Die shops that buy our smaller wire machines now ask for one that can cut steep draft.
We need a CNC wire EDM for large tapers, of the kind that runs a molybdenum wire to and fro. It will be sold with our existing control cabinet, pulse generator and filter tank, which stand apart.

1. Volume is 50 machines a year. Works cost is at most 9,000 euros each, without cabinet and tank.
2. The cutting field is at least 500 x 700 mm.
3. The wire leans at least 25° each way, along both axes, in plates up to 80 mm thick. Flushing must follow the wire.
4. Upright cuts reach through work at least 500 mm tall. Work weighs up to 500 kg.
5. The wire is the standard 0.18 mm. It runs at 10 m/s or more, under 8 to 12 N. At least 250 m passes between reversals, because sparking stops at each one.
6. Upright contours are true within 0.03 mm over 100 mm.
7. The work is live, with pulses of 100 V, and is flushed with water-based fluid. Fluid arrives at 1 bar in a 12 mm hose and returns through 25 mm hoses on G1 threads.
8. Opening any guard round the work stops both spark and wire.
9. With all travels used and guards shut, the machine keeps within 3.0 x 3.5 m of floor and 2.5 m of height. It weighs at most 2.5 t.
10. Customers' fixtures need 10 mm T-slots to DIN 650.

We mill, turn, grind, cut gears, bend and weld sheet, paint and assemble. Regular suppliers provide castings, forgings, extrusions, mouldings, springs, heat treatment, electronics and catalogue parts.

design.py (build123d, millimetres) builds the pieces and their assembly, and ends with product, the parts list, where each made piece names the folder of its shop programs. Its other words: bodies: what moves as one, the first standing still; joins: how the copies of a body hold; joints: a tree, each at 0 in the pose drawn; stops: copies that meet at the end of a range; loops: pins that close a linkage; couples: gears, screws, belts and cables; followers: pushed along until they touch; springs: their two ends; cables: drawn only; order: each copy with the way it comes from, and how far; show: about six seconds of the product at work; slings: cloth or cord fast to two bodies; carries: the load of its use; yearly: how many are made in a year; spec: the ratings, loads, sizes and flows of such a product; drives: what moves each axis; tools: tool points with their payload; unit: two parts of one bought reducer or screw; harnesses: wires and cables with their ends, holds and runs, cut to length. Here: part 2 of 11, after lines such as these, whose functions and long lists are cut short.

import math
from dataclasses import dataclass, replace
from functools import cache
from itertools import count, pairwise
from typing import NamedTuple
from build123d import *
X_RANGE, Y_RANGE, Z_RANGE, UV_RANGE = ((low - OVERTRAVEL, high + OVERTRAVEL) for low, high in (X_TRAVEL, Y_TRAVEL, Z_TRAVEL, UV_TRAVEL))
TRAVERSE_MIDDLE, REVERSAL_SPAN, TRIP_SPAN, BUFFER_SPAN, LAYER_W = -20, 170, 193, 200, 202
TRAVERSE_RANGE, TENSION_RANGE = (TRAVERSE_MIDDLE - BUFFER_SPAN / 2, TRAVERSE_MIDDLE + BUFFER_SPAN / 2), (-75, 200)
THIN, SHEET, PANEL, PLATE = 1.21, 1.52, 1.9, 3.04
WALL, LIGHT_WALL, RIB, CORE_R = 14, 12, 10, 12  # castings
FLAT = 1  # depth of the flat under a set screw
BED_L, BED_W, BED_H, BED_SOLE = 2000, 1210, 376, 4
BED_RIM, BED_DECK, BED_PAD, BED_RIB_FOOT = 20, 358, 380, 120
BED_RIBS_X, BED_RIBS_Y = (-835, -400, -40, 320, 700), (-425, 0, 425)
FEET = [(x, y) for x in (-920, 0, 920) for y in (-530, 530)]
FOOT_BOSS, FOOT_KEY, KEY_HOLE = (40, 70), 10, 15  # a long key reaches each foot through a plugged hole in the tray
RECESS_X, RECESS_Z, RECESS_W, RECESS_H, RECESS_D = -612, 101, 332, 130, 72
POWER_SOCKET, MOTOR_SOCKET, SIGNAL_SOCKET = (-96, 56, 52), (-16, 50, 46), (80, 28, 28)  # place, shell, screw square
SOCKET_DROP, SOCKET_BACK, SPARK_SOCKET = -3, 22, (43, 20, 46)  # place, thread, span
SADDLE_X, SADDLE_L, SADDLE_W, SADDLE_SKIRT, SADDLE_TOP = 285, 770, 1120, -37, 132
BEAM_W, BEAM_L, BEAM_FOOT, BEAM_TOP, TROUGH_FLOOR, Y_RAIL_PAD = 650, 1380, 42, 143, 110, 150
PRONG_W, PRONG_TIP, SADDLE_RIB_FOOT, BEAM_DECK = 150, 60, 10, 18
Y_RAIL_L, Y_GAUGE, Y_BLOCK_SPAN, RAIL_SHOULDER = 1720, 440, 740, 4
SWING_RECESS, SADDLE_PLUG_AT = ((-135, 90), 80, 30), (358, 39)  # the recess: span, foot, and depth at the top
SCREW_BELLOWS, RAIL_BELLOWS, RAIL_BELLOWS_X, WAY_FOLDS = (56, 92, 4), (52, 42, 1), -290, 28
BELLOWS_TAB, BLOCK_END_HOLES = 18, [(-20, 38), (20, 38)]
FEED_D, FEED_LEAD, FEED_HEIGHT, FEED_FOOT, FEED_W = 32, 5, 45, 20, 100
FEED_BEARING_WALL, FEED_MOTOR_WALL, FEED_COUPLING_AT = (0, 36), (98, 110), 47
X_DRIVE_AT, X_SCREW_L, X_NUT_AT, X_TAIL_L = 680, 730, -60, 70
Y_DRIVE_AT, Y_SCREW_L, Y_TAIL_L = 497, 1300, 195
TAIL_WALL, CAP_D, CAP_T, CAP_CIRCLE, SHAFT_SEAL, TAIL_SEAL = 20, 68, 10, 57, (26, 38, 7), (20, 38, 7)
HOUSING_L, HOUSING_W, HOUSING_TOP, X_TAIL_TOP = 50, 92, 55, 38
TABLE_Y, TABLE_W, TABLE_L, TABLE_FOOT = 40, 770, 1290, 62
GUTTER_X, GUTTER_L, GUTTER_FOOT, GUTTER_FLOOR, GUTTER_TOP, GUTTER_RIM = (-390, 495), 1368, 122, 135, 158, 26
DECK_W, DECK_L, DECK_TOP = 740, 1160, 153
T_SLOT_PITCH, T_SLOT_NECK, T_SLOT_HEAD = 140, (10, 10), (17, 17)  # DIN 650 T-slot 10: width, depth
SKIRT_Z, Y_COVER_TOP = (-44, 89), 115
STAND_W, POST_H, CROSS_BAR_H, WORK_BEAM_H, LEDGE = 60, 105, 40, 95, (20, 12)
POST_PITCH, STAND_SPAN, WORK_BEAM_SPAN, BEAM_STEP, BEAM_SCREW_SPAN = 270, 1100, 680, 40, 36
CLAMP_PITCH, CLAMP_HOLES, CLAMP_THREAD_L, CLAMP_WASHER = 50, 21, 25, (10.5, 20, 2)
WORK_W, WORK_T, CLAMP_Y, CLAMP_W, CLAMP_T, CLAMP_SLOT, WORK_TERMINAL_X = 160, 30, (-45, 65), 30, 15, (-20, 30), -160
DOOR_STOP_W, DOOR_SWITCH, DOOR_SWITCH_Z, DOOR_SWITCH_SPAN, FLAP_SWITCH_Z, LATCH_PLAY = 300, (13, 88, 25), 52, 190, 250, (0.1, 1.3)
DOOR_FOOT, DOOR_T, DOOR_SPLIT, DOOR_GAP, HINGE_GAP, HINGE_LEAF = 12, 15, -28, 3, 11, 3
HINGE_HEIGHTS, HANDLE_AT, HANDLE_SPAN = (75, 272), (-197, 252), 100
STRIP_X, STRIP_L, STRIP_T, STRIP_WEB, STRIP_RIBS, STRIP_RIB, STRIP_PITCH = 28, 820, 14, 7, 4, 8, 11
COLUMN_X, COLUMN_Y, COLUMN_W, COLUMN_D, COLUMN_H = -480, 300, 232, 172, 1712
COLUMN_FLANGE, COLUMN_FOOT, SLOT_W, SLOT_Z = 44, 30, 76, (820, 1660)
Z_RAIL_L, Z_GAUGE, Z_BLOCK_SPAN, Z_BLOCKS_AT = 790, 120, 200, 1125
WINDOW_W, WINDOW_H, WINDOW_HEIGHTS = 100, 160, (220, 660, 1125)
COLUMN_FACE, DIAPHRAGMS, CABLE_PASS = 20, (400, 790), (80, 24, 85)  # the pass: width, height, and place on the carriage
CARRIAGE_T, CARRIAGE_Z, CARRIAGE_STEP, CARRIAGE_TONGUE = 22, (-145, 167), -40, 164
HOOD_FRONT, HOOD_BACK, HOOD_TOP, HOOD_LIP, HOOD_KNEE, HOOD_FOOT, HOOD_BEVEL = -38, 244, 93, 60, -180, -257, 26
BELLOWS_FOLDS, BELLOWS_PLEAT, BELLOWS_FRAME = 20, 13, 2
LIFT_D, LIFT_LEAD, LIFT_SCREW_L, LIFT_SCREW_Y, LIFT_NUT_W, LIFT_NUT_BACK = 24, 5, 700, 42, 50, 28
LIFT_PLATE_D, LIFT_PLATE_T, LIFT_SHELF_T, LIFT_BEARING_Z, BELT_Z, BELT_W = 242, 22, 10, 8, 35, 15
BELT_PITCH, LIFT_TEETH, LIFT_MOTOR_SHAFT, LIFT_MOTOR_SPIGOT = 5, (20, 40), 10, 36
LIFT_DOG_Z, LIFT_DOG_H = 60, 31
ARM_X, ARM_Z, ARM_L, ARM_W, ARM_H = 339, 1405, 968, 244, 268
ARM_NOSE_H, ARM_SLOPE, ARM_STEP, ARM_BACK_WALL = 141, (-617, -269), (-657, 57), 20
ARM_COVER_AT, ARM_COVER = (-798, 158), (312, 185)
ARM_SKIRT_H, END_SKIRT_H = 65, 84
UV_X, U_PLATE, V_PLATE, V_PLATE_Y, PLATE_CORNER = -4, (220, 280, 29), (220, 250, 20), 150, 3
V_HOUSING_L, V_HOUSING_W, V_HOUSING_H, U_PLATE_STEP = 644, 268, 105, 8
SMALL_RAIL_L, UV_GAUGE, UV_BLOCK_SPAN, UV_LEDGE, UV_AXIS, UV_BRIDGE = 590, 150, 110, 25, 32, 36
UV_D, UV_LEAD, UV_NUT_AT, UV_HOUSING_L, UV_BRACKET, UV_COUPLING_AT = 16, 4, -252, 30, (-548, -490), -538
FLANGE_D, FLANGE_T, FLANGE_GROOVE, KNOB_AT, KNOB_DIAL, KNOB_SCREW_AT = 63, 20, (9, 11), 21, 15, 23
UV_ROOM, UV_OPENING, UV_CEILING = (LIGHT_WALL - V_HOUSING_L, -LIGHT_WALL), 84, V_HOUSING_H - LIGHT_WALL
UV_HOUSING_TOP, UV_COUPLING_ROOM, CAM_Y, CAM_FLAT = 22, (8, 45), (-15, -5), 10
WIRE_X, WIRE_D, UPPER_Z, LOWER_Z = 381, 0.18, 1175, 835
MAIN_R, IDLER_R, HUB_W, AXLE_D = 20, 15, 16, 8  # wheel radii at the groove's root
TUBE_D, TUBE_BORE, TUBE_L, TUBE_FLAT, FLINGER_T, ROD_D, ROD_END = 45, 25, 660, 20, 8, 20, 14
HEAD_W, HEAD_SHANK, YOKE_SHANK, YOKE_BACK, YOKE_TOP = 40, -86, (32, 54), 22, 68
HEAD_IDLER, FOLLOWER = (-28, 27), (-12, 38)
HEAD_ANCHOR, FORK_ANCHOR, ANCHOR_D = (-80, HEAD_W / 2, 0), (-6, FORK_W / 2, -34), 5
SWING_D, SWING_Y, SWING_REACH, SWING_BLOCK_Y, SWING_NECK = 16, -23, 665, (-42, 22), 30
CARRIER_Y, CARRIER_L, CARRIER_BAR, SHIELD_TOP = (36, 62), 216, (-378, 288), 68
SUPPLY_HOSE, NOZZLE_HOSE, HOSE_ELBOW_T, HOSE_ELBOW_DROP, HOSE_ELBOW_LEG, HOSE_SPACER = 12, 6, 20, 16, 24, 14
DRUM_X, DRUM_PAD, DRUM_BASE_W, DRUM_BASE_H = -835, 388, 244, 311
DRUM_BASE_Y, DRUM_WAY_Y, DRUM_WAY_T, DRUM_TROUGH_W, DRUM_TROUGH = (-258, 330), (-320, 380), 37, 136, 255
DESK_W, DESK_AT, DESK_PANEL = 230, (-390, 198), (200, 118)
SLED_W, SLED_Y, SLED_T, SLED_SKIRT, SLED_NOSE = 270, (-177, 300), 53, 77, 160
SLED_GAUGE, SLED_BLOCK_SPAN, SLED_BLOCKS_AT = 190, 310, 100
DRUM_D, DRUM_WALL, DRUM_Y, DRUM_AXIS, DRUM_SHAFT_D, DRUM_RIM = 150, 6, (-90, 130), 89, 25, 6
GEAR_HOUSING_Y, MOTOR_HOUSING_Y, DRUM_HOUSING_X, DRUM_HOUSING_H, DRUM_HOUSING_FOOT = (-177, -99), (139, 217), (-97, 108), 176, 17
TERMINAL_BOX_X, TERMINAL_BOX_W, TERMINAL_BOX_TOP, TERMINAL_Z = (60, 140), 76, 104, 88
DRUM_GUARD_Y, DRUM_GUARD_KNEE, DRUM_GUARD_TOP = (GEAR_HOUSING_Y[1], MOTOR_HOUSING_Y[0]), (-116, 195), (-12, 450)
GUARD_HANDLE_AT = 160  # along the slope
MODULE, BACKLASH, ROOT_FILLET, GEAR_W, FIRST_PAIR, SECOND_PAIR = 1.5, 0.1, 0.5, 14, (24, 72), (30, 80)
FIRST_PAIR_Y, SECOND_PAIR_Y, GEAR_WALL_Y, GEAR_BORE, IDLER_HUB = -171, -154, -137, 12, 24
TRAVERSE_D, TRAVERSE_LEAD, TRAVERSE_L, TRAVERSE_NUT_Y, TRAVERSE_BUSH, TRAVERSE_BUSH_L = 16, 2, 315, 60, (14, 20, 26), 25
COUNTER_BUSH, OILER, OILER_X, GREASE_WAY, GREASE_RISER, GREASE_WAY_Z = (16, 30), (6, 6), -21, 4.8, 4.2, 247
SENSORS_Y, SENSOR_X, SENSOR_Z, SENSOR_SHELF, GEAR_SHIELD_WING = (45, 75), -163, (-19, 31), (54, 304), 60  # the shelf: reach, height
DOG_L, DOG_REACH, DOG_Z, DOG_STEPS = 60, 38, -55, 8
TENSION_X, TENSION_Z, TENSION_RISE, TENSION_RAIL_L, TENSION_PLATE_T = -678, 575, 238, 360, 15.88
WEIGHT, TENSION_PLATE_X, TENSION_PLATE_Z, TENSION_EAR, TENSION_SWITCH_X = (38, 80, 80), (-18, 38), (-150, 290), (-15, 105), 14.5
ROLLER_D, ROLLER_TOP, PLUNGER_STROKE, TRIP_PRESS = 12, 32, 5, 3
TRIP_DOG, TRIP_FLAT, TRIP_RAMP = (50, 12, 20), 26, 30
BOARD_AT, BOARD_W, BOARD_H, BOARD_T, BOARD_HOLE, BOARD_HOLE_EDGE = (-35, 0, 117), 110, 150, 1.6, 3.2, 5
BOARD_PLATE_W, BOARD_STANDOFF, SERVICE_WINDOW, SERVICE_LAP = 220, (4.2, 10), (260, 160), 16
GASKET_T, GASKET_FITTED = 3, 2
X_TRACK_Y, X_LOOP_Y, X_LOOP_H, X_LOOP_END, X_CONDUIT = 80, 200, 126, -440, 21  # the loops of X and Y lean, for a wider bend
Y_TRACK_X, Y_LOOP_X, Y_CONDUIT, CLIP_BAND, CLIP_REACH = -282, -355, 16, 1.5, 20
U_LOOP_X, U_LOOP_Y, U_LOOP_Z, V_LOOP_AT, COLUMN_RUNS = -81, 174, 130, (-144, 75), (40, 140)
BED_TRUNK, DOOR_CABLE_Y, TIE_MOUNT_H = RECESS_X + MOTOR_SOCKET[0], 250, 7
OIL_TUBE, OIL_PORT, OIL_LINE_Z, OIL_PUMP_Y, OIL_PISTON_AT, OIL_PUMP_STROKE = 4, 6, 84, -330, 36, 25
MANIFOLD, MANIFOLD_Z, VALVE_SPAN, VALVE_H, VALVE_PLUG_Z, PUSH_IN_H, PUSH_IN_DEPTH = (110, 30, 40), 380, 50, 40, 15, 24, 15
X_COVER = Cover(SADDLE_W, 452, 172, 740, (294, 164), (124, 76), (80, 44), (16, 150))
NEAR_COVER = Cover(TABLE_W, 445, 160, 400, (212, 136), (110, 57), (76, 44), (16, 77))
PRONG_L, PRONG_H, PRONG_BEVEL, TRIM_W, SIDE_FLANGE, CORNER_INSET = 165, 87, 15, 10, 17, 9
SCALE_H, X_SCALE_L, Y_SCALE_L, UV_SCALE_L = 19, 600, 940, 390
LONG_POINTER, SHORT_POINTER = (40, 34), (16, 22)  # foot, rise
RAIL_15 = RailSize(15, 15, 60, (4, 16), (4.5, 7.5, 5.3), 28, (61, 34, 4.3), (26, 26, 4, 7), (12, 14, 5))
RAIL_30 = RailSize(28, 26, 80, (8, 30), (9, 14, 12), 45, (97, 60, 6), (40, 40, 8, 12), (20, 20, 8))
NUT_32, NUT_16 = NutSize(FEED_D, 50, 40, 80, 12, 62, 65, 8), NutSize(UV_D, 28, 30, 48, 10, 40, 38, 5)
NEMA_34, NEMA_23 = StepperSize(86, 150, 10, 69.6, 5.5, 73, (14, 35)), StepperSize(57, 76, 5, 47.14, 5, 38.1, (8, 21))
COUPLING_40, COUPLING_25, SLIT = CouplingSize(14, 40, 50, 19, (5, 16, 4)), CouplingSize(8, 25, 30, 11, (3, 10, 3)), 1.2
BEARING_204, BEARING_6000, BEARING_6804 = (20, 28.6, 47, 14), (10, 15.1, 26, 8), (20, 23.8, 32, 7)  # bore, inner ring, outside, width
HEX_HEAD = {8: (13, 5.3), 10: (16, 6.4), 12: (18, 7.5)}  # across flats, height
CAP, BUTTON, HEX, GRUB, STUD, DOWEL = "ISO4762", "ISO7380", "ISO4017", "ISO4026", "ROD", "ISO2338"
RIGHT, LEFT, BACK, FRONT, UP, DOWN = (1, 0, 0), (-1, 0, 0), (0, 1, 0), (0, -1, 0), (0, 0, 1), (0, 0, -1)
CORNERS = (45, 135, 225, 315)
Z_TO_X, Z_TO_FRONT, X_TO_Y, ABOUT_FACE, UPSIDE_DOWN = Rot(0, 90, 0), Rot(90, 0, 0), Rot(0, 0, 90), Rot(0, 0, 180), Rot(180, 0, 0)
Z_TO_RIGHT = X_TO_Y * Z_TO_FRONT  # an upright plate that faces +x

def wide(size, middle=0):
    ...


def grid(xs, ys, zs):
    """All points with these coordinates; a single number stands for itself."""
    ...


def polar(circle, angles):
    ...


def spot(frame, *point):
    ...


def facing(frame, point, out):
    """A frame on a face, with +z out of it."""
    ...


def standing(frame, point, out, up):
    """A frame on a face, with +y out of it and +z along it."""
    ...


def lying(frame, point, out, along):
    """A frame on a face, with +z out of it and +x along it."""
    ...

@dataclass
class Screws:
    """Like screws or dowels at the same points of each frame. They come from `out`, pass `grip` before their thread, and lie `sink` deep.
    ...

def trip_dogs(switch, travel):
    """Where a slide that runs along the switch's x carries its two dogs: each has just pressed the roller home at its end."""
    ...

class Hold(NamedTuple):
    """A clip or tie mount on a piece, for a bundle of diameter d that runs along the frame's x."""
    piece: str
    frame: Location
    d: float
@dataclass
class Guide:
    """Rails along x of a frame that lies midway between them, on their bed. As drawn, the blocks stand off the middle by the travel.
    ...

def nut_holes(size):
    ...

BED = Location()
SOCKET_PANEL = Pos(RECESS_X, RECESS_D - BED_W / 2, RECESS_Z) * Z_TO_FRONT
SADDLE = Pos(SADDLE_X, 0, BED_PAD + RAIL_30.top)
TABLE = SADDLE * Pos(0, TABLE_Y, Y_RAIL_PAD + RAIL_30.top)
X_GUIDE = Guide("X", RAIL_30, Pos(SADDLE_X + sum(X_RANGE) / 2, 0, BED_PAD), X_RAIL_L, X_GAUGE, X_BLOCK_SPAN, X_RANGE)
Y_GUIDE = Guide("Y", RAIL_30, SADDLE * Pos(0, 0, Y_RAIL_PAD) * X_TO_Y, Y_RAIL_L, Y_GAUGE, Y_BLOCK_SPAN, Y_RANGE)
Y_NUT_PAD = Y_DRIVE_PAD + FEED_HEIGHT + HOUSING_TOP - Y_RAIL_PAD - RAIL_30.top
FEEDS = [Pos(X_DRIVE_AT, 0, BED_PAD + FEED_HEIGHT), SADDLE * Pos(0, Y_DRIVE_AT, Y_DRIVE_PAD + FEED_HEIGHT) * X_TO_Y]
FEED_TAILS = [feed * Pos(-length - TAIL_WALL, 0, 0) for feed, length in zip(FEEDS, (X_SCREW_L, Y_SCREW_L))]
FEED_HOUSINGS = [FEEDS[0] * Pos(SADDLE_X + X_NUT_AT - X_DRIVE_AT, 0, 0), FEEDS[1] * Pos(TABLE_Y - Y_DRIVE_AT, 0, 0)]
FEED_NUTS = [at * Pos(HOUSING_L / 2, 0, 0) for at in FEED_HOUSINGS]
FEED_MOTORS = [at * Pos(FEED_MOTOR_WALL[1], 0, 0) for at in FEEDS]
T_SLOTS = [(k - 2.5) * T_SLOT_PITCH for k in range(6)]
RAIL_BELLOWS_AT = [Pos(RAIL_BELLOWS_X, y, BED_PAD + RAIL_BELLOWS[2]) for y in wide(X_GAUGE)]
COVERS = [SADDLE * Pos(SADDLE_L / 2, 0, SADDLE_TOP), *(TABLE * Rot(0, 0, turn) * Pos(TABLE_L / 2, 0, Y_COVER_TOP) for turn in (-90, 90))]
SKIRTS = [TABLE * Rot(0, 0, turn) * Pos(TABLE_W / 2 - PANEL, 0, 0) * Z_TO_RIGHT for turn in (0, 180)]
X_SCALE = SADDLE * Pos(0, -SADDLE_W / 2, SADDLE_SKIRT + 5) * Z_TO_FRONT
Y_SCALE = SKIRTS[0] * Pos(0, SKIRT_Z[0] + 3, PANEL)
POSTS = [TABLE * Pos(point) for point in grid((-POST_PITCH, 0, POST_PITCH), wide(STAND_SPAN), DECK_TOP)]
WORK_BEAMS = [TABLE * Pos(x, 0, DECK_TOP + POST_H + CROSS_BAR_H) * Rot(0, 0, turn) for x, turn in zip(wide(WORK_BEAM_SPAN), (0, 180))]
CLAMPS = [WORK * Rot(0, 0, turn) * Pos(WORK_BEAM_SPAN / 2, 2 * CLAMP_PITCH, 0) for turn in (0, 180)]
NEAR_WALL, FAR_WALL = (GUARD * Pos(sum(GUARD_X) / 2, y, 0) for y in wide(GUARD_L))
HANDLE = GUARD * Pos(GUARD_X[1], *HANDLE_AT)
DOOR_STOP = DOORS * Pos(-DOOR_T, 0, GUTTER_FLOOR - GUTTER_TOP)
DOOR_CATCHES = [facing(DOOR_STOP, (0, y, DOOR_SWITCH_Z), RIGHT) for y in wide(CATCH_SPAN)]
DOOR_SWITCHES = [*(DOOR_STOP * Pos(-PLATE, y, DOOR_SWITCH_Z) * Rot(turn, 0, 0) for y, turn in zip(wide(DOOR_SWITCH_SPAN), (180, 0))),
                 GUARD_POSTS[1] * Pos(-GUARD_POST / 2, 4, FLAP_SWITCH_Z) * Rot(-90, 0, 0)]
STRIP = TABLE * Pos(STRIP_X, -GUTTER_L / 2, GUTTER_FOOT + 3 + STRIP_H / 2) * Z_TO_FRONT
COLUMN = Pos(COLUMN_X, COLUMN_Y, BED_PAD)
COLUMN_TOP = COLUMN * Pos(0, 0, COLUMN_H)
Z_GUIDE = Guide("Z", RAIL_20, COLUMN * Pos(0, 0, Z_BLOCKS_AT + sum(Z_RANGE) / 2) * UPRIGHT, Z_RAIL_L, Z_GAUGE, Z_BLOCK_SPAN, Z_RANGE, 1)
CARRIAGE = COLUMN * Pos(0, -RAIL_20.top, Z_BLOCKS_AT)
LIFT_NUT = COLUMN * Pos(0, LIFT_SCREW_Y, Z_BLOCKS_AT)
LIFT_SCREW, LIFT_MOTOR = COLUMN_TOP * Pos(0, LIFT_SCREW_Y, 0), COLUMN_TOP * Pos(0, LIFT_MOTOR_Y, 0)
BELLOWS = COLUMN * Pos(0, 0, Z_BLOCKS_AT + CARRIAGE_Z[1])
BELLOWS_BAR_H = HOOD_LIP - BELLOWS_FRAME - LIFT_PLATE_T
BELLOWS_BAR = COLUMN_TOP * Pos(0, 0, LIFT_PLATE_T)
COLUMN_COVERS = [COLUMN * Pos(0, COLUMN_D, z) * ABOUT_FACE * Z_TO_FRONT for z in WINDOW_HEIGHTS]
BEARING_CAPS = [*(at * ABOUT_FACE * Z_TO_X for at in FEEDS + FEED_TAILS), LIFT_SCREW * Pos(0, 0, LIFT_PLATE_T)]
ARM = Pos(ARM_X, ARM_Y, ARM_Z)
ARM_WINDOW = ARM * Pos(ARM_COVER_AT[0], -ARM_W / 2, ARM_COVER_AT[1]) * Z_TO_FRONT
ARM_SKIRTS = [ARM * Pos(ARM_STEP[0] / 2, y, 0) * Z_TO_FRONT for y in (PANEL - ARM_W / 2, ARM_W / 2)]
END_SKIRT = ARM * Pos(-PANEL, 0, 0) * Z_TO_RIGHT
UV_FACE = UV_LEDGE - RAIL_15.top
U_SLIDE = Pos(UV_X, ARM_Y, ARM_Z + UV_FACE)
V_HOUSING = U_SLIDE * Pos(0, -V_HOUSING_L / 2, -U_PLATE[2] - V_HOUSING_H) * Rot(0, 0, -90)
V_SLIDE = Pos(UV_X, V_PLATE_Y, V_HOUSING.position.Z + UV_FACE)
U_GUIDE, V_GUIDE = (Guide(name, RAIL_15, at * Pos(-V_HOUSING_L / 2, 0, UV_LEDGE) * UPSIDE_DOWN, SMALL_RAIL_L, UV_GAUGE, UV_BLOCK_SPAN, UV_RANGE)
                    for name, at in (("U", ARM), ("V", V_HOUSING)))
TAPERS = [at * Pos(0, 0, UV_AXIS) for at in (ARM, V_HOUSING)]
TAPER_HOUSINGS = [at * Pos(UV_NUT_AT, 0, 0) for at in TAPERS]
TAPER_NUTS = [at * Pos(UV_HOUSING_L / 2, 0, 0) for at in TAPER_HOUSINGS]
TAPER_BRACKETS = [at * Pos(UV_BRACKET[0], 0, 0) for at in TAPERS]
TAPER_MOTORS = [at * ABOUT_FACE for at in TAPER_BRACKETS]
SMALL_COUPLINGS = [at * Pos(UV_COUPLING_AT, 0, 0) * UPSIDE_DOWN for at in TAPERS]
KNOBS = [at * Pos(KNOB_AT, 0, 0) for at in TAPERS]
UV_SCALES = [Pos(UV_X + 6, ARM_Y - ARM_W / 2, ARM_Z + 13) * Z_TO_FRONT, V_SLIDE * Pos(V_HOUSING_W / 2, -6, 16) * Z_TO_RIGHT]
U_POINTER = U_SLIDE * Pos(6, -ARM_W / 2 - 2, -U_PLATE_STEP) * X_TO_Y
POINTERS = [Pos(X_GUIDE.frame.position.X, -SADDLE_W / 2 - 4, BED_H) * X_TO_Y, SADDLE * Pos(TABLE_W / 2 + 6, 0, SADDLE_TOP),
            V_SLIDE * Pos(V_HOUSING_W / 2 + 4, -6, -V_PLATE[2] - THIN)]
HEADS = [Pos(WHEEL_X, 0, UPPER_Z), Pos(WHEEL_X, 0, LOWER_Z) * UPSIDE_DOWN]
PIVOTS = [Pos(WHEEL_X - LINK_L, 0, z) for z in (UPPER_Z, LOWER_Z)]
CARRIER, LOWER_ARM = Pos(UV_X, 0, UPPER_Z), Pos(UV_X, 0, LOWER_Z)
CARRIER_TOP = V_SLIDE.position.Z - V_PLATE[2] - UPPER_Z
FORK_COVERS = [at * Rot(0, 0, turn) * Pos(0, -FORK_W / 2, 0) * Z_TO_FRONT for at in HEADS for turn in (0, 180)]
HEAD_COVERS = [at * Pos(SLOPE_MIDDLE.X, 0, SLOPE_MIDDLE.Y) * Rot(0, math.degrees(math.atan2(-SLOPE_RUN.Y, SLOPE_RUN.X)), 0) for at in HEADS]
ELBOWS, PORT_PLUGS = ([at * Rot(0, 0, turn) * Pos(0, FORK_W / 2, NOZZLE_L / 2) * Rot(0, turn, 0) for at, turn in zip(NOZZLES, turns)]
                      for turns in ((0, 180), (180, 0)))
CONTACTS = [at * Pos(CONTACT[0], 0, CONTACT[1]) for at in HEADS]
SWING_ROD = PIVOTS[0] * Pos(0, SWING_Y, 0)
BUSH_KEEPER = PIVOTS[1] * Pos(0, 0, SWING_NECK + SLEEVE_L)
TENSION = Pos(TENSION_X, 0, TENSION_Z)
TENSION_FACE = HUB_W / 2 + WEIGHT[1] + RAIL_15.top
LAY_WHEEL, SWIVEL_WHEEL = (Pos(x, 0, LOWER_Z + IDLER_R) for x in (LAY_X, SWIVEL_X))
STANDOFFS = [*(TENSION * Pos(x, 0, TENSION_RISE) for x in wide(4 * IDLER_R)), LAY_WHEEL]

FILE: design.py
HEAD_IDLERS = [at * Pos(HEAD_IDLER[0], 0, HEAD_IDLER[1]) for at in HEADS]
FOLLOWERS = [at * Pos(FOLLOWER[0], 0, side * FOLLOWER[1]) for at, side in zip(PIVOTS, (1, -1))]
IDLERS = [*HEAD_IDLERS, *FOLLOWERS, *STANDOFFS, TENSION, SWIVEL_WHEEL]

DRUM_BASE = Pos(DRUM_X, 0, DRUM_PAD)
DESK = DRUM_BASE * Pos(0, *DESK_AT) * Rot(45, 0, 0) * Pos(0, 0, -4)
SLED = DRUM_BASE * Pos(0, 0, DRUM_BASE_H + RAIL_15.top + SLED_T)
SLED_GUIDE = Guide("Traverse", RAIL_15, DRUM_BASE * Pos(0, SLED_BLOCKS_AT + sum(TRAVERSE_RANGE) / 2, DRUM_BASE_H) * X_TO_Y,
                   SMALL_RAIL_L, SLED_GAUGE, SLED_BLOCK_SPAN, TRAVERSE_RANGE)
SLED_FRONT = SLED * Pos(0, SLED_Y[0], 0)
SLED_NOSES = [SLED_FRONT, SLED * Pos(0, SLED_Y[1], 0) * ABOUT_FACE]  # the second covers rails and trough under the motor
SLED_SEATS = [wide(44, x) for x in wide(SLED_GAUGE)], [wide(44, y) for y in wide(SLED_BLOCK_SPAN, SLED_BLOCKS_AT)]
IDLER_AXIS, COUNTER_Y = DRUM_AXIS - MODULE * sum(FIRST_PAIR) / 2, (FIRST_PAIR_Y + GEAR_WALL_Y) / 2
TRAVERSE_AXIS = IDLER_AXIS - MODULE * sum(SECOND_PAIR) / 2
DRUM, COUNTERSHAFT, TRAVERSE = (SLED * Pos(0, 0, z) * X_TO_Y * Rot(turn - 90, 0, 0)
                                for z, turn in ((DRUM_AXIS, 0), (IDLER_AXIS, 0), (TRAVERSE_AXIS, 180 / SECOND_PAIR[1])))
DRUM_L = DRUM_Y[1] - DRUM_Y[0]
DRUM_MIDDLE = DRUM * Pos(sum(DRUM_Y) / 2, 0, 0)
DRUM_ENDS = [DRUM_MIDDLE * Rot(0, 0, turn) * Pos(DRUM_L / 2, 0, 0) for turn in (180, 0)]
KEYED_GEARS = [DRUM * Pos(FIRST_PAIR_Y, 0, 0), TRAVERSE * Pos(SECOND_PAIR_Y, 0, 0)]
DRUM_MOTOR = SLED * Pos(0, MOTOR_HOUSING_Y[1], DRUM_AXIS) * X_TO_Y
GUARD_RUN = Vector(DRUM_GUARD_TOP) - Vector(DRUM_GUARD_KNEE)
GUARD_SLOPE = Plane((DRUM_GUARD_KNEE[0], 0, DRUM_GUARD_KNEE[1]), x_dir=BACK, z_dir=(GUARD_RUN.X, 0, GUARD_RUN.Y))
GUARD_HANDLE = lying(SLED * GUARD_SLOPE.location, (sum(DRUM_GUARD_Y) / 2, 0, GUARD_HANDLE_AT), RIGHT, BACK)  # behind its two screws
BEARING_KEEPER = facing(SLED, (0, MOTOR_HOUSING_Y[0] + BEARING_204[3], DRUM_AXIS), BACK)
PLAIN_BEARINGS = [*(at * Z_TO_X for at in FEED_TAILS),
                  *(DRUM * Pos(y, 0, 0) * Z_TO_X for y in (GEAR_HOUSING_Y[1] - BEARING_204[3], MOTOR_HOUSING_Y[0]))]
COUPLINGS = [*(at * Pos(FEED_COUPLING_AT, 0, 0) for at in FEEDS), DRUM_MOTOR * Pos(-57, 0, 0)]
TRAVERSE_NUT = SLED * Pos(0, TRAVERSE_NUT_Y, TRAVERSE_AXIS)
TRAVERSE_NUT_FOOT = 24
DOGS = [SLED * Pos(-SLED_W / 2, y - end + side * DOG_L / 2, DOG_Z)
        for y, end, side in zip(SENSORS_Y, wide(-REVERSAL_SPAN, TRAVERSE_MIDDLE), (-1, 1))]
SENSOR_BRACKET = DRUM_BASE * Pos(-DRUM_BASE_W / 2, sum(SENSORS_Y) / 2, SENSOR_SHELF[1])
SENSORS = [DRUM_BASE * Pos(SENSOR_X, y, SENSOR_SHELF[1]) for y in SENSORS_Y]
OILERS = [(OILER_X, y + GEAR_W / 2) for y in (FIRST_PAIR_Y, SECOND_PAIR_Y)]

X_LIMIT = standing(BED, (X_GUIDE.frame.position.X, BED_W / 2, BED_H - 14), BACK, UP)
Y_SWITCH_PLATE = standing(SADDLE, (-SADDLE_L / 2, 145, SADDLE_TOP + 70), LEFT, UP)  # it holds switch and dogs above the swing rod's reach
Y_LIMIT = Y_SWITCH_PLATE * Pos(0, PLATE, 0)
DRUM_LIMIT = standing(SLED, (-SLED_W / 2, -50, -SLED_SKIRT - ROLLER_TOP), LEFT, UP)
WIRE_BREAK, WIRE_TIGHT = (standing(TENSION, (TENSION_SWITCH_X, TENSION_FACE, end), FRONT, way)
                          * Pos(0, 0, TRIP_PRESS - ROLLER_TOP - RAIL_15.block[0] / 2) for end, way in zip(TENSION_RANGE, (UP, DOWN)))
Z_LIMITS = [standing(COLUMN, (-COLUMN_W / 2, COLUMN_FACE / 2, Z_BLOCKS_AT + LIFT_DOG_Z + end + side * TRIP_FLAT / 2), LEFT, FRONT)
            for end, side in zip(Z_RANGE, (-1, 1))]
LIFT_DOG = trip_dogs(Z_LIMITS[0], Z_RANGE)[0]
UV_LIMIT_X = wide(UV_RANGE[1] - UV_RANGE[0] + CAM_FLAT, UV_NUT_AT)
U_LIMITS, V_LIMITS = ([standing(at, (x, CAM_Y[1] - TRIP_PRESS + ROLLER_TOP, UV_CEILING), DOWN, FRONT) for x in UV_LIMIT_X] for at in (ARM, V_HOUSING))
LIMITS = [X_LIMIT, Y_LIMIT, DRUM_LIMIT, WIRE_BREAK, *Z_LIMITS, *U_LIMITS, *V_LIMITS, WIRE_TIGHT]
X_DOGS, Y_DOGS, DRUM_DOGS = trip_dogs(X_LIMIT, X_RANGE), trip_dogs(Y_SWITCH_PLATE, Y_RANGE), trip_dogs(DRUM_LIMIT, wide(TRIP_SPAN, TRAVERSE_MIDDLE))
TRIP_DOGS = X_DOGS + Y_DOGS + DRUM_DOGS
Z_TO_LEFT = ABOUT_FACE * Z_TO_RIGHT
BOARD = DRUM_BASE * Pos(BOARD_AT) * Z_TO_LEFT
BOARD_PLATE = BOARD * Pos(0, 0, -BOARD_STANDOFF[1])
BOARD_HOLES = [(x, y) for x in wide(BOARD_W - 2 * BOARD_HOLE_EDGE) for y in (0, *wide(BOARD_H - 2 * BOARD_HOLE_EDGE))]
SERVICE_GASKET = DRUM_BASE * Pos(-DRUM_BASE_W / 2, *BOARD_AT[1:]) * Z_TO_LEFT
SERVICE_COVER = SERVICE_GASKET * Pos(0, 0, GASKET_FITTED)

# Both ends of the conduits that roll from bed to saddle and from saddle to table
X_LOOP = [Pos(X_GUIDE.frame.position.X + X_LOOP_END, X_TRACK_Y, BED_PAD), Pos(SADDLE_X + X_LOOP_END, X_LOOP_Y, BED_PAD + X_LOOP_H)]
Y_LOOP = [SADDLE * Pos(Y_TRACK_X, Y_BLOCK_SPAN / 2, BEAM_TOP) * X_TO_Y,
          TABLE * Pos(Y_LOOP_X, Y_BLOCK_SPAN / 2, TABLE_FOOT) * Rot(0, 0, -90) * UPSIDE_DOWN]
FEED_MOTOR_OUTLET = NEMA_34.length + 12
CLIP_PLATE = lying(V_SLIDE, (*V_LOOP_AT, -V_PLATE[2]), UP, FRONT)

# Each loop ends in clips; those of Z hang crosswise in the column, from the lift nut to its side walls
CLIPS = {
    "x fixed": Hold("Bed", X_LOOP[0], X_CONDUIT), "x moving": Hold("Saddle", X_LOOP[1], X_CONDUIT),
    "y fixed": Hold("Saddle", Y_LOOP[0], Y_CONDUIT), "y moving": Hold("Table", Y_LOOP[1], Y_CONDUIT),
    "z moving": Hold("Lift nut", lying(LIFT_NUT, (-LIFT_NUT_W / 2, LIFT_NUT_BACK, -16), BACK, UP), 16),
    "v fixed": Hold("V housing", lying(V_SLIDE, (*V_LOOP_AT, V_HOUSING_H - UV_FACE), UP, FRONT), 16), "v moving": Hold("Clip plate", CLIP_PLATE, 16),
    "u fixed": Hold("Upper arm", lying(ARM, (UV_X - ARM_X + U_LOOP_X, ARM_W / 2, U_LOOP_Z), BACK, RIGHT), 19),
    "u moving": Hold("V housing", U_SLIDE * Pos(U_LOOP_X, U_LOOP_Y, -U_PLATE[2]), 19),
    "hose moving": Hold("Lift nut", lying(LIFT_NUT, (LIFT_NUT_W / 2, LIFT_NUT_BACK, 0), BACK, DOWN), SUPPLY_HOSE),
}
COLUMN_TIES = {"foot": (COLUMN_RUNS[0], WINDOW_HEIGHTS[0]), "middle": (COLUMN_RUNS[0], WINDOW_HEIGHTS[1]), "top": (COLUMN_RUNS[0], 1185),
               "fixed": (COLUMN_RUNS[1], 1185)}
TIE_MOUNTS = {
    **{name: Hold("Bed", lying(BED, (x, y, BED_RIB_FOOT), DOWN, along), d) for name, x, y, along, d in (
        ("power tie", RECESS_X + POWER_SOCKET[0], BED_RIBS_Y[0], BACK, 14), ("motor tie", BED_TRUNK, BED_RIBS_Y[0], BACK, 17),
        ("spark tie", RECESS_X + SPARK_SOCKET[0], BED_RIBS_Y[0], BACK, 10), ("signal tie", RECESS_X + SIGNAL_SOCKET[0], BED_RIBS_Y[0], BACK, 8),
        ("trunk", BED_TRUNK, 0, BACK, 26), *((f"{side} riser", BED_RIBS_X[0], y, LEFT, 12) for side, y in zip(("near", "far"), wide(310))),
        *((f"bed {k}", x, X_LOOP_Y, RIGHT, d) for k, (x, d) in enumerate(zip(BED_RIBS_X[1:], (17, 17, 12, 8)), 1)))},
    **{f"table {k}": Hold("Table", lying(TABLE, (x, DOOR_CABLE_Y, TABLE_FOOT), DOWN, RIGHT), 5)
       for k, x in enumerate((-Y_GAUGE / 2, 0, Y_GAUGE / 2), 1)},
    **{f"oil {name}": Hold("Saddle", lying(SADDLE, (x, y, SADDLE_RIB_FOOT), DOWN, RIGHT), d)
       for name, x, y, d in (("near", -Y_GAUGE / 2, -X_LOOP_Y, 12), (2, 100, -140, OIL_TUBE), (4, 100, 140, OIL_TUBE))},
    **{f"oil {n}": Hold("Table", lying(TABLE, (x, y, TABLE_FOOT), DOWN, along), OIL_TUBE)
       for n, x, y, along in ((6, 0, -125, RIGHT), (7, 0, 125, RIGHT), (8, -180, -125, BACK))},
    **{f"{run} {name}": Hold("Column", lying(COLUMN, (side * (COLUMN_W / 2 - LIGHT_WALL), y, z), (-side, 0, 0), UP), d)
       for run, side, d in (("z", 1, 18), ("hose", -1, SUPPLY_HOSE)) for name, (y, z) in COLUMN_TIES.items() if z > MANIFOLD_Z or side > 0},
    "limit tie": Hold("Column", lying(COLUMN, (-28, COLUMN_D - LIGHT_WALL, 1250), FRONT, UP), 5),
    "valve tie": Hold("Column", lying(COLUMN, (COLUMN_W / 2, 90, 470), RIGHT, FRONT), NOZZLE_HOSE),
    "lift tie": Hold("Column", lying(COLUMN, (0, COLUMN_D - LIGHT_WALL, 1400), FRONT, UP), 11),
    **{f"arm {k}": Hold("Upper arm", lying(ARM, (x, ARM_W / 2 - LIGHT_WALL, 117), FRONT, RIGHT), 5) for k, x in enumerate((-380, -120), 1)},
    "v tie": Hold("V housing", lying(V_HOUSING, (UV_NUT_AT, 105, UV_CEILING), DOWN, RIGHT), 4),
    **{f"carrier {k}": Hold("Carrier", lying(CARRIER, (x, CARRIER_Y[1], z), BACK, RIGHT), 4) for k, (x, z) in enumerate(((-10, 57), (200, 49)), 1)},
    **{f"lower {k}": Hold("Lower arm", lying(LOWER_ARM, point, out, along), 10) for k, (point, out, along) in enumerate((
        ((COLUMN_X - UV_X + 110, 200, 0), RIGHT, FRONT), ((-250, 100, 0), BACK, RIGHT), ((42, CARRIER_Y[1], 0), BACK, RIGHT)), 1)},
    **{f"deck {k}": Hold("Table", lying(TABLE, (DECK_W / 2 - 9, y, DECK_TOP), UP, FRONT), 5) for k, y in enumerate((DOOR_SPLIT, -280, -480), 1)},
    **{f"tension {k}": Hold("Tension plate", lying(TENSION, (26, TENSION_FACE + TENSION_PLATE_T, z), BACK, UP), 5)
       for k, z in enumerate((-100, 190), 1)},
}
CLIP_SIZES = list(dict.fromkeys(hold.d for hold in CLIPS.values()))
MOTOR_GLAND_PLACES = {
    "x motor": Pos(FEED_MOTORS[0].position.X + FEED_MOTOR_OUTLET, 0, BED_DECK),
    "drum": facing(DRUM_BASE, (40, DRUM_BASE_Y[1], 170), BACK),
    "v motor": V_HOUSING * Pos(-612, -86, V_HOUSING_H),
    "drum motor": facing(DRUM_MOTOR, (TERMINAL_BOX_X[1], 0, TERMINAL_Z), RIGHT),
}
GLAND_PLACES = {
    "x limit": facing(X_LIMIT, (90, 0, -110), BACK),
    "work": TABLE * Pos(WORK_TERMINAL_X, 505, DECK_TOP),
    "door": TABLE * Pos(330, 160, DECK_TOP),
    **{f"{side} sensor": facing(DRUM_BASE, (-DRUM_BASE_W / 2, y, 226), LEFT) for side, y in (("near", -20), ("far", 140))},
    "drum limit": facing(DRUM_BASE, (-DRUM_BASE_W / 2, -180, 180), LEFT),
    "wire break": facing(DRUM_BASE, (DRUM_BASE_W / 2, 190, 45), RIGHT),
    **{f"z {end} limit": facing(at, (-60, 0, -80), BACK) for end, at in zip(("low", "high"), Z_LIMITS)},
    "lower": facing(COLUMN, (60, 0, 320), FRONT),
    "v limit": V_HOUSING * Pos(-575, -108, V_HOUSING_H),
}

OIL_PUMP = SADDLE * Pos(-SADDLE_L / 2, OIL_PUMP_Y, OIL_LINE_Z) * Z_TO_LEFT
DISTRIBUTORS = [OIL_PUMP * Pos(-180, 0, 0), TABLE * Pos(-130, 125, TABLE_FOOT) * Rot(0, 180, 0)]
OIL_POINTS = [*(standing(at, RAIL_30.port(), RIGHT, UP if k in (0, 3) else DOWN) for k, at in enumerate(X_GUIDE.blocks)),
              FEED_NUTS[0] * NUT_32.port(), *(standing(at, RAIL_30.port(), RIGHT, FRONT) for at in Y_GUIDE.blocks), FEED_NUTS[1] * NUT_32.port()]
GREASE_POINTS = [LIFT_NUT * Pos(0, LIFT_NUT_BACK, 16), *(at * NUT_16.port() for at in TAPER_NUTS),
                 standing(DRUM_BASE, (-DRUM_BASE_W / 2, TRAVERSE_NUT_Y, GREASE_WAY_Z), LEFT, UP)]
FLUID_MANIFOLD = COLUMN * Pos(0, COLUMN_D + MANIFOLD[1] / 2, MANIFOLD_Z)
VALVES = [FLUID_MANIFOLD * Pos(x, 0, MANIFOLD[2] / 2) for x in wide(VALVE_SPAN)]
FLUID_INLET, VALVE_OUTLETS = facing(FLUID_MANIFOLD, (-MANIFOLD[0] / 2, 0, 0), LEFT), [at * Pos(0, 0, VALVE_H) for at in VALVES]

# ---------------------------------------------------------------- Screws

FOOT_STUDS = Screws("Levelling foot", STUD, 20, 40, 0, [BED], [(x, y, FOOT_BOSS[0]) for x, y in FEET], DOWN)
SOCKET_PANEL_SCREWS = Screws("Socket panel screw", BUTTON, 4, 10, PLATE, [SOCKET_PANEL], grid(wide(RECESS_W - 24), wide(RECESS_H - 24), PLATE), UP)
SOCKET_SCREWS = Screws("Socket screw", BUTTON, 3, 6, 3, [SOCKET_PANEL],
                       [p for x, _, square in (POWER_SOCKET, MOTOR_SOCKET, SIGNAL_SOCKET)
                        for p in grid(wide(square, x), wide(square, SOCKET_DROP), PLATE + 3)], UP)

X_BLOCK_SCREWS, Y_BLOCK_SCREWS = X_GUIDE.block_screws(40, BEAM_TOP), Y_GUIDE.block_screws(40, DECK_TOP)
FOOT_TOP = FEED_FOOT - FEED_HEIGHT
FEED_BRACKET_SCREWS = Screws("Feed bracket screw", CAP, 8, 35, FEED_FOOT, FEEDS, grid((52, 82), wide(72), FOOT_TOP), UP)
FEED_BRACKET_DOWELS = Screws("Feed bracket dowel", DOWEL, 8, 32, FEED_FOOT, FEEDS, grid(67, wide(72), FOOT_TOP), UP)
TAIL_BRACKET_SCREWS = Screws("Tail bracket screw", CAP, 8, 35, FEED_FOOT,
                             [at * Pos(length, 0, 0) for at, length in zip(FEED_TAILS, (X_TAIL_L, Y_TAIL_L))],
                             grid((-36, -12), wide(56), FOOT_TOP), UP)
CAP_SCREWS = Screws("Bearing cap screw", CAP, 4, 12, 5, BEARING_CAPS, [(x, y, 5) for x, y in polar(CAP_CIRCLE, CORNERS)], UP, CAP_T - 5)
FEED_MOTOR_SCREWS = Screws("Feed motor screw", CAP, 5, 20, NEMA_34.flange, FEED_MOTORS,
                           grid(NEMA_34.flange, wide(NEMA_34.square), wide(NEMA_34.square)), RIGHT)
FEED_NUT_SCREWS = Screws("Feed nut screw", CAP, 8, 25, NUT_32.thickness, FEED_NUTS, [(NUT_32.thickness, *p) for p in nut_holes(NUT_32)], RIGHT)
COUPLING_SCREWS, SMALL_COUPLING_SCREWS = (
    Screws(name, CAP, *size.screw[:2], size.screw[2] + SLIT / 2, frames, size.seats(), UP, size.outside / 2)
    for name, size, frames in (("Coupling screw", COUPLING_40, COUPLINGS), ("Small coupling screw", COUPLING_25, SMALL_COUPLINGS)))
HOUSING_HOLES = (wide(28), wide(72))
X_HOUSING_SCREWS = Screws("X nut housing screw", CAP, 8, 60, 45, FEED_HOUSINGS[:1], grid(*HOUSING_HOLES, HOUSING_TOP + 45), UP,
                          TROUGH_FLOOR - HOUSING_TOP - 45)
Y_HOUSING_SCREWS = Screws("Y nut housing screw", CAP, 8, 100, 85, FEED_HOUSINGS[1:], grid(*HOUSING_HOLES, HOUSING_TOP + 85),
                          UP, DECK_TOP - Y_NUT_PAD - 85)
DECK_PLUGS = [TABLE * Pos(x, y, DECK_TOP - 0.5 - T_SLOT_HEAD[1] * (y in T_SLOTS))
              for x, y, _ in map(spot, Y_BLOCK_SCREWS.seats(TABLE) + Y_HOUSING_SCREWS.seats(TABLE))]
COVER_SCREWS = Screws("Way cover screw", BUTTON, 5, 12, SHEET, COVERS, grid(SHEET, (-330, -130, 130, 330), -24), RIGHT)
SADDLE_CORNER_SCREWS, TABLE_CORNER_SCREWS = (
    Screws(name, BUTTON, 5, 12, SHEET, frames, grid(SHEET, wide(cover.width - 2 * CORNER_INSET), [-depth for depth in cover.corner]), RIGHT)
    for name, frames, cover in (("Saddle cover corner screw", COVERS[:1], X_COVER), ("Table cover corner screw", COVERS[1:], NEAR_COVER)))
SKIRT_SCREWS, REAR_SKIRT_SCREWS = (Screws(name, BUTTON, 4, 10, PANEL, [at], grid((-reach, 0, reach), SKIRT_Z[1] - 8, PANEL), UP)
                                   for name, at, reach in zip(("Skirt screw", "Rear skirt screw"), SKIRTS, (615, 500)))
SADDLE_PLUG = Screws("Saddle plug screw", BUTTON, 5, 8, 0, [SADDLE], [(SADDLE_PLUG_AT[0], -SADDLE_W / 2, SADDLE_PLUG_AT[1])], FRONT)
TAIL_TAB_SCREWS = Screws("Tail tab screw", BUTTON, 4, 10, BELLOWS_FRAME, FEED_TAILS[:1], grid(TAIL_WALL / 2, wide(40), X_TAIL_TOP + BELLOWS_FRAME), UP)
HOUSING_TAB_SCREWS = Screws("Housing tab screw", BUTTON, 4, 10, BELLOWS_FRAME,
                            [FEED_HOUSINGS[0] * Pos(10 - HOUSING_L / 2, 0, 27) * Rot(0, 0, turn) for turn in (0, 180)],
                            [(0, HOUSING_W / 2 + BELLOWS_FRAME, 0)], BACK)
RAIL_TAB_SCREWS = Screws("Rail tab screw", BUTTON, 4, 10, BELLOWS_FRAME, RAIL_BELLOWS_AT, grid(-10, wide(70), BELLOWS_FRAME - RAIL_BELLOWS[2]), UP)
BLOCK_END_SCREWS = Screws("Block end screw", BUTTON, 3, 8, BELLOWS_FRAME, X_GUIDE.blocks[::2],
                          [(-RAIL_30.block[0] / 2 - BELLOWS_FRAME, *hole) for hole in BLOCK_END_HOLES], LEFT)


def scale_screws(name, frames, length):
    return Screws(name, BUTTON, 3, 6, THIN, frames, grid((*wide(length - 10), 0), SCALE_H - 5, THIN), UP)

X_SCALE_SCREWS, Y_SCALE_SCREWS = scale_screws("X scale screw", [X_SCALE], X_SCALE_L), scale_screws("Y scale screw", [Y_SCALE], Y_SCALE_L)
UV_SCALE_SCREWS = scale_screws("Taper scale screw", UV_SCALES, UV_SCALE_L)
POINTER_SCREWS = Screws("Pointer screw", BUTTON, 3, 6, THIN, POINTERS[:2], [(6 - LONG_POINTER[0], 0, THIN)], UP)
V_POINTER_SCREW = Screws("V pointer screw", BUTTON, 3, 6, THIN, POINTERS[2:], [(6 - LONG_POINTER[0], 0, 0)], DOWN)
U_POINTER_SCREW = Screws("U pointer screw", BUTTON, 3, 6, THIN, [U_POINTER], [(6 - SHORT_POINTER[0], 0, THIN)], UP)

POST_STUDS = Screws("Post stud", STUD, 12, 40, 20, POSTS, [(0, 0, 20)], UP)
CROSS_BAR_SCREWS = Screws("Cross bar screw", CAP, 12, 50, 26, POSTS, [(0, 0, POST_H + 26)], UP, CROSS_BAR_H - 26)
WORK_BEAM_SCREWS = Screws("Work beam screw", CAP, 10, 100, 83, WORK_BEAMS,
                          [p for y in wide(STAND_SPAN) for p in grid(0, wide(BEAM_SCREW_SPAN, y), 83)], UP, WORK_BEAM_H - 83)
CLAMP_GRIP, JACK_GRIP = WORK_T + CLAMP_T + CLAMP_WASHER[2], WORK_T - HEX_HEAD[10][1]
CLAMP_SCREWS = Screws("Clamp screw", HEX, 10, 120, CLAMP_GRIP, CLAMPS, [(0, 0, CLAMP_GRIP)], UP)
JACK_SCREWS = Screws("Jack screw", HEX, 10, 100, JACK_GRIP, CLAMPS, [(0, CLAMP_PITCH, JACK_GRIP)], UP)

WALL_SCREWS = Screws("Wall screw", BUTTON, 5, 12, SHEET, [NEAR_WALL, FAR_WALL * ABOUT_FACE],
                     grid((-360, -120, 120, 360), 12, SHEET), UP, then=(0, 50, 400))
STRIP_SCREWS = Screws("Strip screw", CAP, 4, 35, GUTTER_RIM, [STRIP], grid((-330, 0, 330), STRIP_PITCH / 2, -GUTTER_RIM), DOWN, then=(0, 60, 0))
HANDLE_SCREWS = Screws("Handle screw", BUTTON, 5, 12, SHEET, [HANDLE], grid(-SHEET, wide(HANDLE_SPAN), 0), LEFT)
DOOR_STOP_SCREWS = Screws("Door stop screw", BUTTON, 5, 12, PLATE, [DOOR_STOP], grid(-32, (-120, 0, 120), PLATE), UP)
DOOR_SWITCH_SCREWS = Screws("Door switch screw", CAP, 4, 16, DOOR_SWITCH[0], DOOR_SWITCHES, grid(-DOOR_SWITCH[0], wide(68), 0), LEFT)
CATCH_SCREWS = Screws("Door catch screw", BUTTON, 4, 8, PLATE, DOOR_CATCHES, [(0, 0, -PLATE)], DOWN)

COLUMN_SCREWS = Screws("Column screw", CAP, 16, 55, COLUMN_FOOT, [COLUMN],
                       grid(wide(COLUMN_W + COLUMN_FLANGE), (-20, COLUMN_D / 2, COLUMN_D + 20), COLUMN_FOOT), UP)
COLUMN_DOWELS = Screws("Column dowel", DOWEL, 12, 50, COLUMN_FOOT, [COLUMN], grid(wide(COLUMN_W + COLUMN_FLANGE), COLUMN_D - 33, COLUMN_FOOT), UP)
COLUMN_COVER_SCREWS = Screws("Column cover screw", BUTTON, 4, 10, SHEET, COLUMN_COVERS, grid(wide(WINDOW_W + 20), wide(WINDOW_H + 20), SHEET), UP)
Z_BLOCK_SCREWS = Z_GUIDE.block_screws(20, CARRIAGE_T)
LIFT_NUT_SCREWS = Screws("Lift nut screw", CAP, 8, 30, 13, [CARRIAGE], grid(wide(32), -13, wide(32)), FRONT, CARRIAGE_T - 13)
LIFT_PLATE_SCREWS = Screws("Lift plate screw", CAP, 10, 40, LIFT_PLATE_T, [COLUMN_TOP],
                           grid(wide(COLUMN_W - 44), (30, COLUMN_D - 40), LIFT_PLATE_T), UP)
LIFT_MOTOR_HOLES = polar(94, CORNERS)
LIFT_MOTOR_SCREWS = Screws("Lift motor screw", CAP, 5, 20, LIFT_SHELF_T, [LIFT_MOTOR], [(x, y, LIFT_SHELF_T) for x, y in LIFT_MOTOR_HOLES], UP)
PULLEY_SCREWS = Screws("Pulley set screw", GRUB, 4, 6, -16,
                       [LIFT_MOTOR * Pos(LIFT_MOTOR_SHAFT / 2, 0, BELT_Z - 10), LIFT_SCREW * Pos(BEARING_204[0] / 2, 0, BELT_Z + 6)],
                       [(6 - FLAT, 0, 0)], RIGHT, 16)
HOOD_SCREWS = Screws("Hood screw", BUTTON, 4, 10, SHEET, [COLUMN_TOP],
                     grid(wide(160), HOOD_BACK, LIFT_SHELF_T / 2) + grid(wide(160), COLUMN_D + SHEET, HOOD_FOOT - 14), BACK)
BELLOWS_TOP_SCREWS = Screws("Bellows top screw", CAP, 4, 45, BELLOWS_BAR_H + BELLOWS_FRAME, [BELLOWS_BAR],
                            grid(wide(140), 9, BELLOWS_BAR_H + BELLOWS_FRAME), UP)
BELLOWS_FOOT_SCREWS = Screws("Bellows foot screw", BUTTON, 4, 10, BELLOWS_FRAME, [BELLOWS], grid(wide(140), HOOD_FRONT - 6, BELLOWS_FRAME), UP)

ARM_SCREWS = Screws("Arm screw", CAP, 12, 40, ARM_BACK_WALL, [CARRIAGE], grid(wide(196), -CARRIAGE_T - ARM_BACK_WALL, (0, 58, 116)), FRONT)
ARM_DOWELS = Screws("Arm dowel", DOWEL, 10, 40, ARM_BACK_WALL, [CARRIAGE], grid(wide(196), -CARRIAGE_T - ARM_BACK_WALL, 29), FRONT)
ARM_COVER_SCREWS = Screws("Arm cover screw", BUTTON, 4, 10, SHEET, [ARM_WINDOW], grid(wide(ARM_COVER[0] - 16), wide(ARM_COVER[1] - 16), SHEET), UP)
ARM_SKIRT_SCREWS = Screws("Arm skirt screw", BUTTON, 4, 10, PANEL, [ARM_SKIRTS[0], ARM_SKIRTS[1] * Pos(0, 0, PANEL) * Rot(0, 180, 0)],
                          grid((-290, 0, 290), ARM_SKIRT_H - 6, PANEL), UP)
END_SKIRT_SCREWS = Screws("End skirt screw", BUTTON, 4, 10, PANEL, [END_SKIRT], grid(wide(110), END_SKIRT_H - 8, PANEL), UP)
LAMP_STUD = Screws("Lamp", STUD, 10, 12, 0, [ARM], [(-32, 0, ARM_NOSE_H)], UP)
EYE_STUD = Screws("Eye bolt", STUD, 12, 18, 0, [ARM], [(0, 0, 108)], RIGHT)
U_BLOCK_SCREWS, V_BLOCK_SCREWS = U_GUIDE.block_screws(25, U_PLATE[2]), V_GUIDE.block_screws(20, V_PLATE[2])
V_HOUSING_SCREWS = Screws("V housing screw", CAP, 8, 25, LIGHT_WALL, [U_SLIDE], grid(wide(50), wide(210), -U_PLATE[2] - LIGHT_WALL), DOWN)
V_HOUSING_DOWELS = Screws("V housing dowel", DOWEL, 8, 24, LIGHT_WALL, [U_SLIDE], grid(0, wide(210), -U_PLATE[2] - LIGHT_WALL), DOWN)
TAPER_BRACKET_SCREWS = Screws("Taper bracket screw", CAP, 5, 20, 12, TAPER_BRACKETS, grid((17, 36), wide(46), UV_BRIDGE - 12), DOWN)
TAPER_MOTOR_SCREWS = Screws("Taper motor screw", CAP, 4, 12, NEMA_23.flange, TAPER_MOTORS,
                            grid(NEMA_23.flange, wide(NEMA_23.square), wide(NEMA_23.square)), RIGHT)
TAPER_NUT_SCREWS = Screws("Taper nut screw", CAP, 5, 20, NUT_16.thickness, TAPER_NUTS, [(NUT_16.thickness, *p) for p in nut_holes(NUT_16)], RIGHT)
TAPER_HOUSING_SCREWS = Screws("Taper nut housing screw", CAP, 5, 20, 11, TAPER_HOUSINGS,
                              grid(wide(16), wide(40), UV_FACE - UV_AXIS - 11), DOWN, U_PLATE[2] - 11)
FLANGE_SCREWS = Screws("Knob flange screw", CAP, 4, 25, 15, TAPERS, [(15, *p) for p in polar(44, (90, 210, 330))], RIGHT, FLANGE_T - 15)
KNOB_SCREWS = Screws("Knob set screw", GRUB, 4, 10, -2, KNOBS, [(KNOB_SCREW_AT, 0, FLAT - 14)], DOWN)

CARRIER_SCREWS = Screws("Carrier screw", CAP, 8, 90, 75, [CARRIER], grid(wide(76), sum(CARRIER_Y) / 2, CARRIER_TOP - 75), DOWN, 10)
CARRIER_DOWELS = Screws("Carrier dowel", DOWEL, 8, 32, V_PLATE[2], [CARRIER], grid(wide(180), sum(CARRIER_Y) / 2, CARRIER_TOP + V_PLATE[2]), UP)
TUBE_SCREWS = Screws("Rod tube screw", CAP, 6, 50, CARRIER_Y[1] - TUBE_FLAT, [CARRIER, LOWER_ARM], grid((-85, 0, 85), CARRIER_Y[1], 0), BACK)
LOWER_ARM_SCREWS = Screws("Lower arm screw", CAP, 12, 40, 22, [Pos(COLUMN_X, COLUMN_Y, LOWER_Z)], grid(wide(170), -22, wide(124)), FRONT)
LOWER_ARM_DOWELS = Screws("Lower arm dowel", DOWEL, 10, 35, 22, LOWER_ARM_SCREWS.frames, [(-55, -22, 62), (55, -22, -62)], FRONT)
HEAD_SCREWS = Screws("Head set screw", GRUB, 5, 12, -2, HEADS, grid((HEAD_SHANK + 14, HEAD_SHANK + 30), FLAT - ROD_END / 2 - 12, 0), FRONT)
YOKE_SCREWS = Screws("Yoke set screw", GRUB, 5, 12, -2, PIVOTS, grid((YOKE_SHANK[0] + 7, YOKE_SHANK[1] - 6), FLAT - ROD_END / 2 - 12, 0), FRONT)
SWING_SCREWS = Screws("Swing rod set screw", GRUB, 5, 10, -2, [SWING_ROD], grid(0, FLAT - SWING_D / 2 - 10, (-36, -53, -70)), FRONT)
KEEPER_SCREWS = Screws("Bush keeper screw", BUTTON, 4, 10, PANEL, [BUSH_KEEPER], grid(wide(20), 8, PANEL), UP)
PORT_SCREWS = Screws("Port plug", GRUB, 5, 6, 0, PORT_PLUGS, [(0, 0, 0)], BACK)
FORK_COVER_SCREWS = Screws("Fork cover screw", BUTTON, 3, 6, PANEL, FORK_COVERS, [(x, y, PANEL) for x, y in polar(46, (0, 90, 180, 270))], UP)
HEAD_COVER_SCREWS = Screws("Head cover screw", BUTTON, 3, 6, THIN, HEAD_COVERS, grid(8, wide(28), THIN), UP)
# Its head passes the near cheek, and clamps bushes, contact and tag to the far one
CONTACT_SCREWS = Screws("Contact screw", CAP, 4, 25, HUB_W, CONTACTS, [(0, -HUB_W / 2, 0)], FRONT, (HEAD_W - HUB_W) / 2)
HEAD_ANCHORS, FORK_ANCHORS = (Screws(name, STUD, 3, 5, 0, HEADS, [at], BACK)
                              for name, at in (("Head spring anchor", HEAD_ANCHOR), ("Fork spring anchor", FORK_ANCHOR)))
SHIELD_SCREWS = Screws("Wire shield screw", BUTTON, 4, 10, THIN, [CARRIER], grid((-360, -110, 270), CARRIER_Y[0] - THIN, 47), FRONT)
WHEEL_SHIELD_SCREWS = Screws("Wheel shield screw", BUTTON, 3, 6, THIN, PIVOTS[:1], grid((-15, 40), 15, YOKE_TOP + THIN), UP)
